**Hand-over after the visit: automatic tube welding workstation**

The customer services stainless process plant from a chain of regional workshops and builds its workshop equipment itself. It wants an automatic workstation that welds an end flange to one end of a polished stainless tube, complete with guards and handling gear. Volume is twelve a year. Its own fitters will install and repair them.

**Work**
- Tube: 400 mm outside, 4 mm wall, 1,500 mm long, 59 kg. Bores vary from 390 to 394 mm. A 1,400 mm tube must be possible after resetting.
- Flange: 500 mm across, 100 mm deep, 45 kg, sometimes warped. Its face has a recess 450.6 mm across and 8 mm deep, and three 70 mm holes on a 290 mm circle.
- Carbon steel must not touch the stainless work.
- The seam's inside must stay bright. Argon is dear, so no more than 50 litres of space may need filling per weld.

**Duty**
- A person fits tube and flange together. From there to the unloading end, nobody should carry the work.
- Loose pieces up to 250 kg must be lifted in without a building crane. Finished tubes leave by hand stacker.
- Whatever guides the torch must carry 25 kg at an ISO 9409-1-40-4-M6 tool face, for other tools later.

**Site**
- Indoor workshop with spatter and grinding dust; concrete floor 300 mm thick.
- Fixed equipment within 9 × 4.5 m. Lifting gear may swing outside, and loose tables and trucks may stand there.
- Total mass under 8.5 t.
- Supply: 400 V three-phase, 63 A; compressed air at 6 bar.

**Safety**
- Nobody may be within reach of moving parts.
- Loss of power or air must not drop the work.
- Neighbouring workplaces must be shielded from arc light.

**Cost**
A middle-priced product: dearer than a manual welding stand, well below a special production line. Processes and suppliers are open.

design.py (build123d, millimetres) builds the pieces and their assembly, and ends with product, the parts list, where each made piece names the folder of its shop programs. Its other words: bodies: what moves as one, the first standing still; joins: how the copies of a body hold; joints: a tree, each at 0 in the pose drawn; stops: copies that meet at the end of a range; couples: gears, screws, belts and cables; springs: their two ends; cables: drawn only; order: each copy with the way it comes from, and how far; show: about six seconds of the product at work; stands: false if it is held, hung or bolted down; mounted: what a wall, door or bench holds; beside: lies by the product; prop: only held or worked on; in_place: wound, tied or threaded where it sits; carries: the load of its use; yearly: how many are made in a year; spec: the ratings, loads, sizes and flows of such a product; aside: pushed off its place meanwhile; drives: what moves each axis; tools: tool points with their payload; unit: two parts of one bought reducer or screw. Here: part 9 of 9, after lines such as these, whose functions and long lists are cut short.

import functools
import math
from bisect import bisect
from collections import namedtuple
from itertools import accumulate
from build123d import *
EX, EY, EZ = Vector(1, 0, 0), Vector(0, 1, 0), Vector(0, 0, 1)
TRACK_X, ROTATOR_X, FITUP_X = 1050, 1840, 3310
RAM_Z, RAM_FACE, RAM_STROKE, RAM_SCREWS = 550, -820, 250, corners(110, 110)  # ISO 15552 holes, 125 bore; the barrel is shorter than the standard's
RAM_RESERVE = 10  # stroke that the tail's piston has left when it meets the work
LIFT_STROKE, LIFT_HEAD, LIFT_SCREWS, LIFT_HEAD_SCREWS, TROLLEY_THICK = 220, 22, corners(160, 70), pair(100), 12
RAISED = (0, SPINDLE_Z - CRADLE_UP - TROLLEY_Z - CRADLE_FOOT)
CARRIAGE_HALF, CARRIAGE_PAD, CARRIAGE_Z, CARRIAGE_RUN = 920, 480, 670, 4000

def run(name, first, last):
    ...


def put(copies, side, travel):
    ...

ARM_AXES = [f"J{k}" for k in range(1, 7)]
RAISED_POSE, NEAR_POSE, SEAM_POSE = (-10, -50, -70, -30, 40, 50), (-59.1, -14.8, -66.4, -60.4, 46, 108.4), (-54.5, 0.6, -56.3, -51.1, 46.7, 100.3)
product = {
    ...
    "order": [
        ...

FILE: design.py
        {"group": "jib", "steps": [
            {"group": "boom", "steps": [
                {"put": ["Boom mast-1"]},
                put(["Mast end-1"], -EZ, 400),
                put(["Mast end-2"], EZ, 400),
                put(["Boom web-1"], -EY, 400),
                put(["Boom flange-1", "Boom flange-2"], -EY, 400),
                put(["Boom knee-1"], -EZ, 400),
                put(["Knee rib-1", "Knee rib-2"], -EZ, 400),
                put(["Knee strap-1"], -EY, 200),
                put(["Boom stop-1", "Boom stop-2"], -EY, 400),
                put(["Boom stop-3", "Boom stop-4"], -EY, 400),
                put(run("Festoon arm", 1, 4), EZ, 400),
                put(["Festoon rail-1"], -EZ, 400),
            ]},
            {"put": ["@boom"]},
            put(["Pivot bush-1"], -EZ, 400),
            put(["Pivot bush-2"], EZ, 400),
            put(["Buffer-7", "Buffer-8"], -EY, 20),
            put(["Buffer-9", "Buffer-10"], EY, 20),
        ]},
        put(["@jib"], EX, 3000),
        put(["Pivot pin-1"], -EZ, 400),
        put(["Pivot pin-2"], EZ, 400),
        put(run("Cap screw M10x25", 29, 34), -EZ, 35),
        put(run("Cap screw M10x25", 35, 40), EZ, 35),
        put(["Hoist trolley-1", "Hoist-1", "Hoist hook-1"], EX, 400),
        put(["Trolley cheek-1"], -EX, 400),
        {"group": "console", "steps": [
            {"group": "console stand", "steps": [
                {"put": ["Console foot-1"]},
                put(["Console weight-1"], -EZ, 60),
                put(["Console post-1"], EZ, 400),
                put(["Console plate-1"], EZ, 400),
            ]},
            {"put": ["@console stand"]},
            put(["Console grommet-1"], -EZ, 400),
            put(run("Castor", 1, 4), -EZ, 400),
            put(["Panel case-1"], (0.0, -0.6428, 0.766), 400),
            put(["Touch screen-1"], (0.0, -0.6428, 0.766), 400),
            put(["Stop button-1"], (0.0, -0.6428, 0.766), 400),
            put(run("Button screw M4x10", 15, 18), (0.0, -0.6428, 0.766), 20),
            put(run("Cap screw M6x16", 9, 12), (0.0, 0.6428, -0.766), 26),
        ]},
        put(["@console"], EZ, 3000),
        {"group": "near flange stand", "steps": [
            {"put": run("Table leg", 1, 4)},
            put(["Table leg-9"], EY, 400),
            put(["Table leg-10"], -EX, 400),
            put(["Table leg-11"], -EY, 400),
            put(["Table leg-12"], EX, 400),
            put(run("Table block", 1, 4), EZ, 400),
            put(["Table top-1"], EZ, 400),
        ]},
        put(["@near flange stand"], EZ, 3000),
        put(["Table liner-1"], EZ, 400),
        put(["Ring flange-1"], EZ, 400),
        {"group": "far flange stand", "steps": [
            {"put": run("Table leg", 5, 8)},
            put(["Table leg-13"], EY, 400),
            put(["Table leg-14"], -EX, 400),
            put(["Table leg-15"], -EY, 400),
            put(["Table leg-16"], EX, 400),
            put(run("Table block", 5, 8), EZ, 400),
            put(["Table top-2"], EZ, 400),
        ]},
        put(["@far flange stand"], EZ, 3000),
        put(["Table liner-2"], EZ, 400),
        put(["End disc-1"], EZ, 400),
        put(["Stacker frame-1", "Stacker ram-1", "Stacker wheel-1", "Stacker wheel-2", "Stacker castor-1", "Stacker castor-2", "Stacker carriage-1",
            "Stacker fork-1", "Stacker fork-2"], EZ, 400),
        put(["Fork liner-1", "Fork liner-2"], EZ, 400),
        put(["Stacker frame-2", "Stacker ram-2", "Stacker wheel-3", "Stacker wheel-4", "Stacker castor-3", "Stacker castor-4", "Stacker carriage-2",
            "Stacker fork-3", "Stacker fork-4"], EZ, 400),
        put(["Fork liner-3", "Fork liner-4"], EZ, 400),
        {"group": "post 1", "steps": [
            {"put": ["Fence post-1"]},
            put(["Post foot-1"], -EZ, 400),
            put(["Cap screw M8x30-183"], -EZ, 40),
        ]},
        put(["@post 1"], EZ, 3000),
        {"group": "post 2", "steps": [
            {"put": ["Fence post-2"]},
            put(["Post foot-2"], -EZ, 400),
            put(["Cap screw M8x30-184"], -EZ, 40),
        ]},
        put(["@post 2"], EZ, 3000),
        {"group": "post 3", "steps": [
            {"put": ["Fence post-3"]},
            put(["Post foot-3"], -EZ, 400),
            put(["Cap screw M8x30-185"], -EZ, 40),
        ]},
        put(["@post 3"], EZ, 3000),
        {"group": "post 4", "steps": [
            {"put": ["Fence post-4"]},
            put(["Post foot-4"], -EZ, 400),
            put(["Cap screw M8x30-186"], -EZ, 40),
        ]},
        put(["@post 4"], EZ, 3000),
        {"group": "post 5", "steps": [
            {"put": ["Fence post-5"]},
            put(["Post foot-5"], -EZ, 400),
            put(["Cap screw M8x30-187"], -EZ, 40),
        ]},
        put(["@post 5"], EZ, 3000),
        {"group": "post 6", "steps": [
            {"put": ["Fence post-6"]},
            put(["Post foot-6"], -EZ, 400),
            put(["Cap screw M8x30-188"], -EZ, 40),
        ]},
        put(["@post 6"], EZ, 3000),
        {"group": "post 7", "steps": [
            {"put": ["Fence post-7"]},
            put(["Post foot-7"], -EZ, 400),
            put(["Cap screw M8x30-189"], -EZ, 40),
        ]},
        put(["@post 7"], EZ, 3000),
        {"group": "post 8", "steps": [
            {"put": ["Fence post-8"]},
            put(["Post foot-8"], -EZ, 400),
            put(["Cap screw M8x30-190"], -EZ, 40),
        ]},
        put(["@post 8"], EZ, 3000),
        {"group": "post 9", "steps": [
            {"put": ["Fence post-9"]},
            put(["Post foot-9"], -EZ, 400),
            put(["Cap screw M8x30-191"], -EZ, 40),
        ]},
        put(["@post 9"], EZ, 3000),
        {"group": "post 10", "steps": [
            {"put": ["Fence post-10"]},
            put(["Post foot-10"], -EZ, 400),
            put(["Cap screw M8x30-192"], -EZ, 40),
        ]},
        put(["@post 10"], EZ, 3000),
        {"group": "post 11", "steps": [
            {"put": ["Fence post-11"]},
            put(["Post foot-11"], -EZ, 400),
            put(["Cap screw M8x30-193"], -EZ, 40),
        ]},
        put(["@post 11"], EZ, 3000),
        put(run("Anchor M12x80", 35, 56), EZ, 90),
        {"group": "panel 1", "steps": [
            {"put": ["Fence rail-1"]},
            put(["Fence pane-1"], EZ, 400),
            put(["Fence rail-11"], EZ, 400),
            put(["Fence pane-11"], EZ, 400),
            put(["Fence rail-20"], EZ, 400),
            put(["Fence stile-1"], EX, 400),
            put(["Fence stile-2"], -EX, 400),
            put(run("Button screw M8x50", 1, 3), EX, 60),
            put(run("Sunk screw M8x50", 1, 3), -EX, 60),
        ]},
        put(["@panel 1"], EZ, 3000),
        {"group": "panel 2", "steps": [
            {"put": ["Fence rail-2"]},
            put(["Fence pane-2"], EZ, 400),
            put(["Fence rail-12"], EZ, 400),
            put(["Fence pane-12"], EZ, 400),
            put(["Fence rail-21"], EZ, 400),
            put(["Fence stile-3"], EX, 400),
            put(["Fence stile-4"], -EX, 400),
            put(run("Button screw M8x50", 4, 6), EX, 60),
            put(run("Button screw M8x50", 7, 9), -EX, 60),
        ]},
        put(["@panel 2"], EZ, 3000),
        {"group": "panel 3", "steps": [
            {"put": ["Fence rail-3"]},
            put(["Fence pane-3"], EZ, 400),
            put(["Fence rail-13"], EZ, 400),
            put(["Fence pane-13"], EZ, 400),
            put(["Fence rail-22"], EZ, 400),
            put(["Fence stile-5"], EY, 400),
            put(["Fence stile-6"], -EY, 400),
            put(run("Button screw M8x50", 10, 12), EY, 60),
            put(run("Button screw M8x50", 13, 15), -EY, 60),
        ]},
        put(["@panel 3"], EZ, 3000),
        {"group": "panel 4", "steps": [
            {"put": ["Fence rail-4"]},
            put(["Fence pane-4"], EZ, 400),
            put(["Fence rail-14"], EZ, 400),
            put(["Fence pane-14"], EZ, 400),
            put(["Fence rail-23"], EZ, 400),
            put(["Fence stile-7"], EY, 400),
            put(["Fence stile-8"], -EY, 400),
            put(run("Button screw M8x50", 16, 18), EY, 60),
            put(run("Sunk screw M8x50", 4, 6), -EY, 60),
        ]},
        put(["@panel 4"], EZ, 3000),
        {"group": "panel 5", "steps": [
            {"put": ["Fence rail-5"]},
            put(["Fence pane-5"], EZ, 400),
            put(["Fence rail-15"], EZ, 400),
            put(["Fence pane-15"], EZ, 400),
            put(["Fence rail-24"], EZ, 400),
            put(["Fence stile-9"], EY, 400),
            put(["Fence stile-10"], -EY, 400),
            put(run("Button screw M8x50", 19, 21), EY, 60),
            put(run("Sunk screw M8x50", 7, 9), -EY, 60),
        ]},
        put(["@panel 5"], EZ, 3000),
        {"group": "panel 6", "steps": [
            {"put": ["Fence rail-6"]},
            put(["Fence pane-6"], EZ, 400),
            put(["Fence rail-16"], EZ, 400),
            put(["Fence pane-16"], EZ, 400),
            put(["Fence rail-25"], EZ, 400),
            put(["Fence stile-11"], EY, 400),
            put(["Fence stile-12"], -EY, 400),
            put(run("Button screw M8x50", 22, 24), EY, 60),
            put(run("Sunk screw M8x50", 10, 12), -EY, 60),
        ]},
        put(["@panel 6"], EZ, 3000),
        {"group": "panel 7", "steps": [
            {"put": ["Fence rail-7"]},
            put(["Fence pane-7"], EZ, 400),
            put(["Fence rail-17"], EZ, 400),
            put(["Fence pane-17"], EZ, 400),
            put(["Fence rail-26"], EZ, 400),
            put(["Fence stile-13"], EY, 400),
            put(["Fence stile-14"], -EY, 400),
            put(run("Button screw M8x50", 25, 27), EY, 60),
            put(run("Button screw M8x50", 28, 30), -EY, 60),
        ]},
        put(["@panel 7"], EZ, 3000),
        {"group": "panel 8", "steps": [
            {"put": ["Fence rail-8"]},
            put(["Fence pane-8"], EZ, 400),
            put(["Fence rail-18"], EZ, 400),
            put(["Fence pane-18"], EZ, 400),
            put(["Fence rail-27"], EZ, 400),
            put(["Fence stile-15"], EY, 400),
            put(["Fence stile-16"], -EY, 400),
            put(run("Button screw M8x50", 31, 33), EY, 60),
            put(run("Sunk screw M8x50", 13, 15), -EY, 60),
        ]},
        put(["@panel 8"], EZ, 3000),
        {"group": "panel 9", "steps": [
            {"put": ["Fence rail-9"]},
            put(["Fence pane-9"], EZ, 400),
            put(["Fence rail-19"], EZ, 400),
            put(["Fence pane-19"], EZ, 400),
            put(["Fence rail-28"], EZ, 400),
            put(["Fence stile-17"], EY, 400),
            put(["Fence stile-18"], -EY, 400),
            put(run("Button screw M8x50", 34, 36), EY, 60),
            put(run("Sunk screw M8x50", 16, 18), -EY, 60),
        ]},
        put(["@panel 9"], EZ, 3000),
        put(["Panel clamp-1", "Panel clamp-2", "Stop station-3"], EY, 40),
        put([*run("Panel clamp", 3, 12), "Stop station-1", "Stop station-2", "Stop station-4", "Stop station-5"], EX, 40),
        {"group": "door guide", "steps": [
            {"put": ["Door guide-1"]},
            {"put": ["Nut M8-1", "Nut M8-2"], "path": [[-12, 0, 0], [0, 0, 3000]]},
            put(["Button screw M8x16-2", "Button screw M8x16-3"], EX, 26),
        ]},
        put(["@door guide"], EZ, 3000),
        {"group": "guard switch", "steps": [
            {"put": ["Door switch-1", "Door bolt-1"]},
            put(["Button screw M8x16-1"], EY, 26),
        ]},
        put(["@guard switch"], EZ, 3000),
        put(run("Post cap", 1, 9), EZ, 400),
        put(["Track block-1", "Track block-2"], EZ, 400),
        put(["Door track-1"], EZ, 400),
        put(["Cap screw M8x80-1", "Cap screw M8x80-2"], EZ, 90),
        {"group": "panel door", "steps": [
            {"put": ["Fence rail-10"]},
            put(["Fence pane-10"], EZ, 400),
            put(["Handle rail-1"], EZ, 400),
            put(["Fence pane-20"], EZ, 400),
            put(["Door rail-1"], EZ, 400),
            put(["Fence stile-19"], EY, 400),
            put(["Fence stile-20"], -EY, 400),
            put(["Sunk screw M8x50-19", "Sunk screw M8x50-21", "Sunk screw M8x50-23"], EY, 60),
            put(["Sunk screw M8x50-20", "Sunk screw M8x50-22", "Sunk screw M8x50-24"], -EY, 60),
            put(["Door hanger-1", "Door hanger-2"], EZ, 400),
            put(["Switch tag-1"], EX, 400),
            put(["Door handle-1"], -EX, 400),
            put(["Button screw M6x40-1", "Button screw M6x40-2"], EX, 50),
        ]},
        {"put": ["@panel door"], "from": [0.0, 1.0, 0.0], "travel": 3000, "aside": {"Door bolt-1": [8, 0, 0]}},
        put(["Stop spacer-1"], EY, 200),
        put(["Stop spacer-2"], -EY, 200),
        put(["Cap screw M8x50-1", "Cap screw M8x50-2"], -EX, 60),
        put(["Nut M8-3", "Nut M8-4"], EX, 400),
    ],
    "show": [
        {"move": {**dict(zip(ARM_AXES, RAISED_POSE)), "near support": -LIFT_STROKE / 2, "far support": -LIFT_STROKE / 2}, "seconds": 1},
        {"move": dict(zip(ARM_AXES, NEAR_POSE)), "seconds": 1},
        {"move": dict(zip(ARM_AXES, SEAM_POSE)), "seconds": 0.6},
        {"move": {"spindle": 360, "work": 360, "idle spindle": 360}, "seconds": 4, "steady": True},
        {"move": {**dict(zip(ARM_AXES, NEAR_POSE)), "near support": 0, "far support": 0}, "seconds": 0.8},
        {"move": {**dict(zip(ARM_AXES, RAISED_POSE)), "tail clamp": RAM_RESERVE - RAM_STROKE, "head clamp": -RAM_STROKE, "inner transfer": ROTATOR_X - TRACK_X, "outer lift": 100}, "seconds": 2},
        {"move": {"track": -CARRIAGE_RUN / 2, "outer transfer": -600, "inner lift": RAISED[1]}, "seconds": 2},
    ],
    "carries": [{"on": ["Hoist hook-1"], "newtons": 2500}, {"on": ["Head nose-1", "Arbor nose-1"], "newtons": 5000}],
    "spec": {"grams": 6800000, "volts": 400},
    "stands": False,
    "mounted": ["Floor plate A-1", "Floor plate B-1", "Floor plate C-1", "Floor plate D-1", "Floor plate E-1", "Floor plate F-1", *run("Shim", 1, 11),
        *run("Anchor M20x170", 1, 14), *run("Anchor M12x80", 1, 56), *run("Anchor M20x250", 1, 16), *run("Anchor M12x120", 1, 8)],  # anchored to the shop floor
    "beside": ["Table top-1", "Table top-2", "Table liner-1", "Table liner-2", *run("Table block", 1, 8), *run("Table leg", 1, 16), "Stacker frame-2", "Stacker ram-2", "Stacker wheel-3", "Stacker wheel-4", "Stacker castor-3", "Stacker castor-4", "End disc-1", "Ring flange-1"],
}
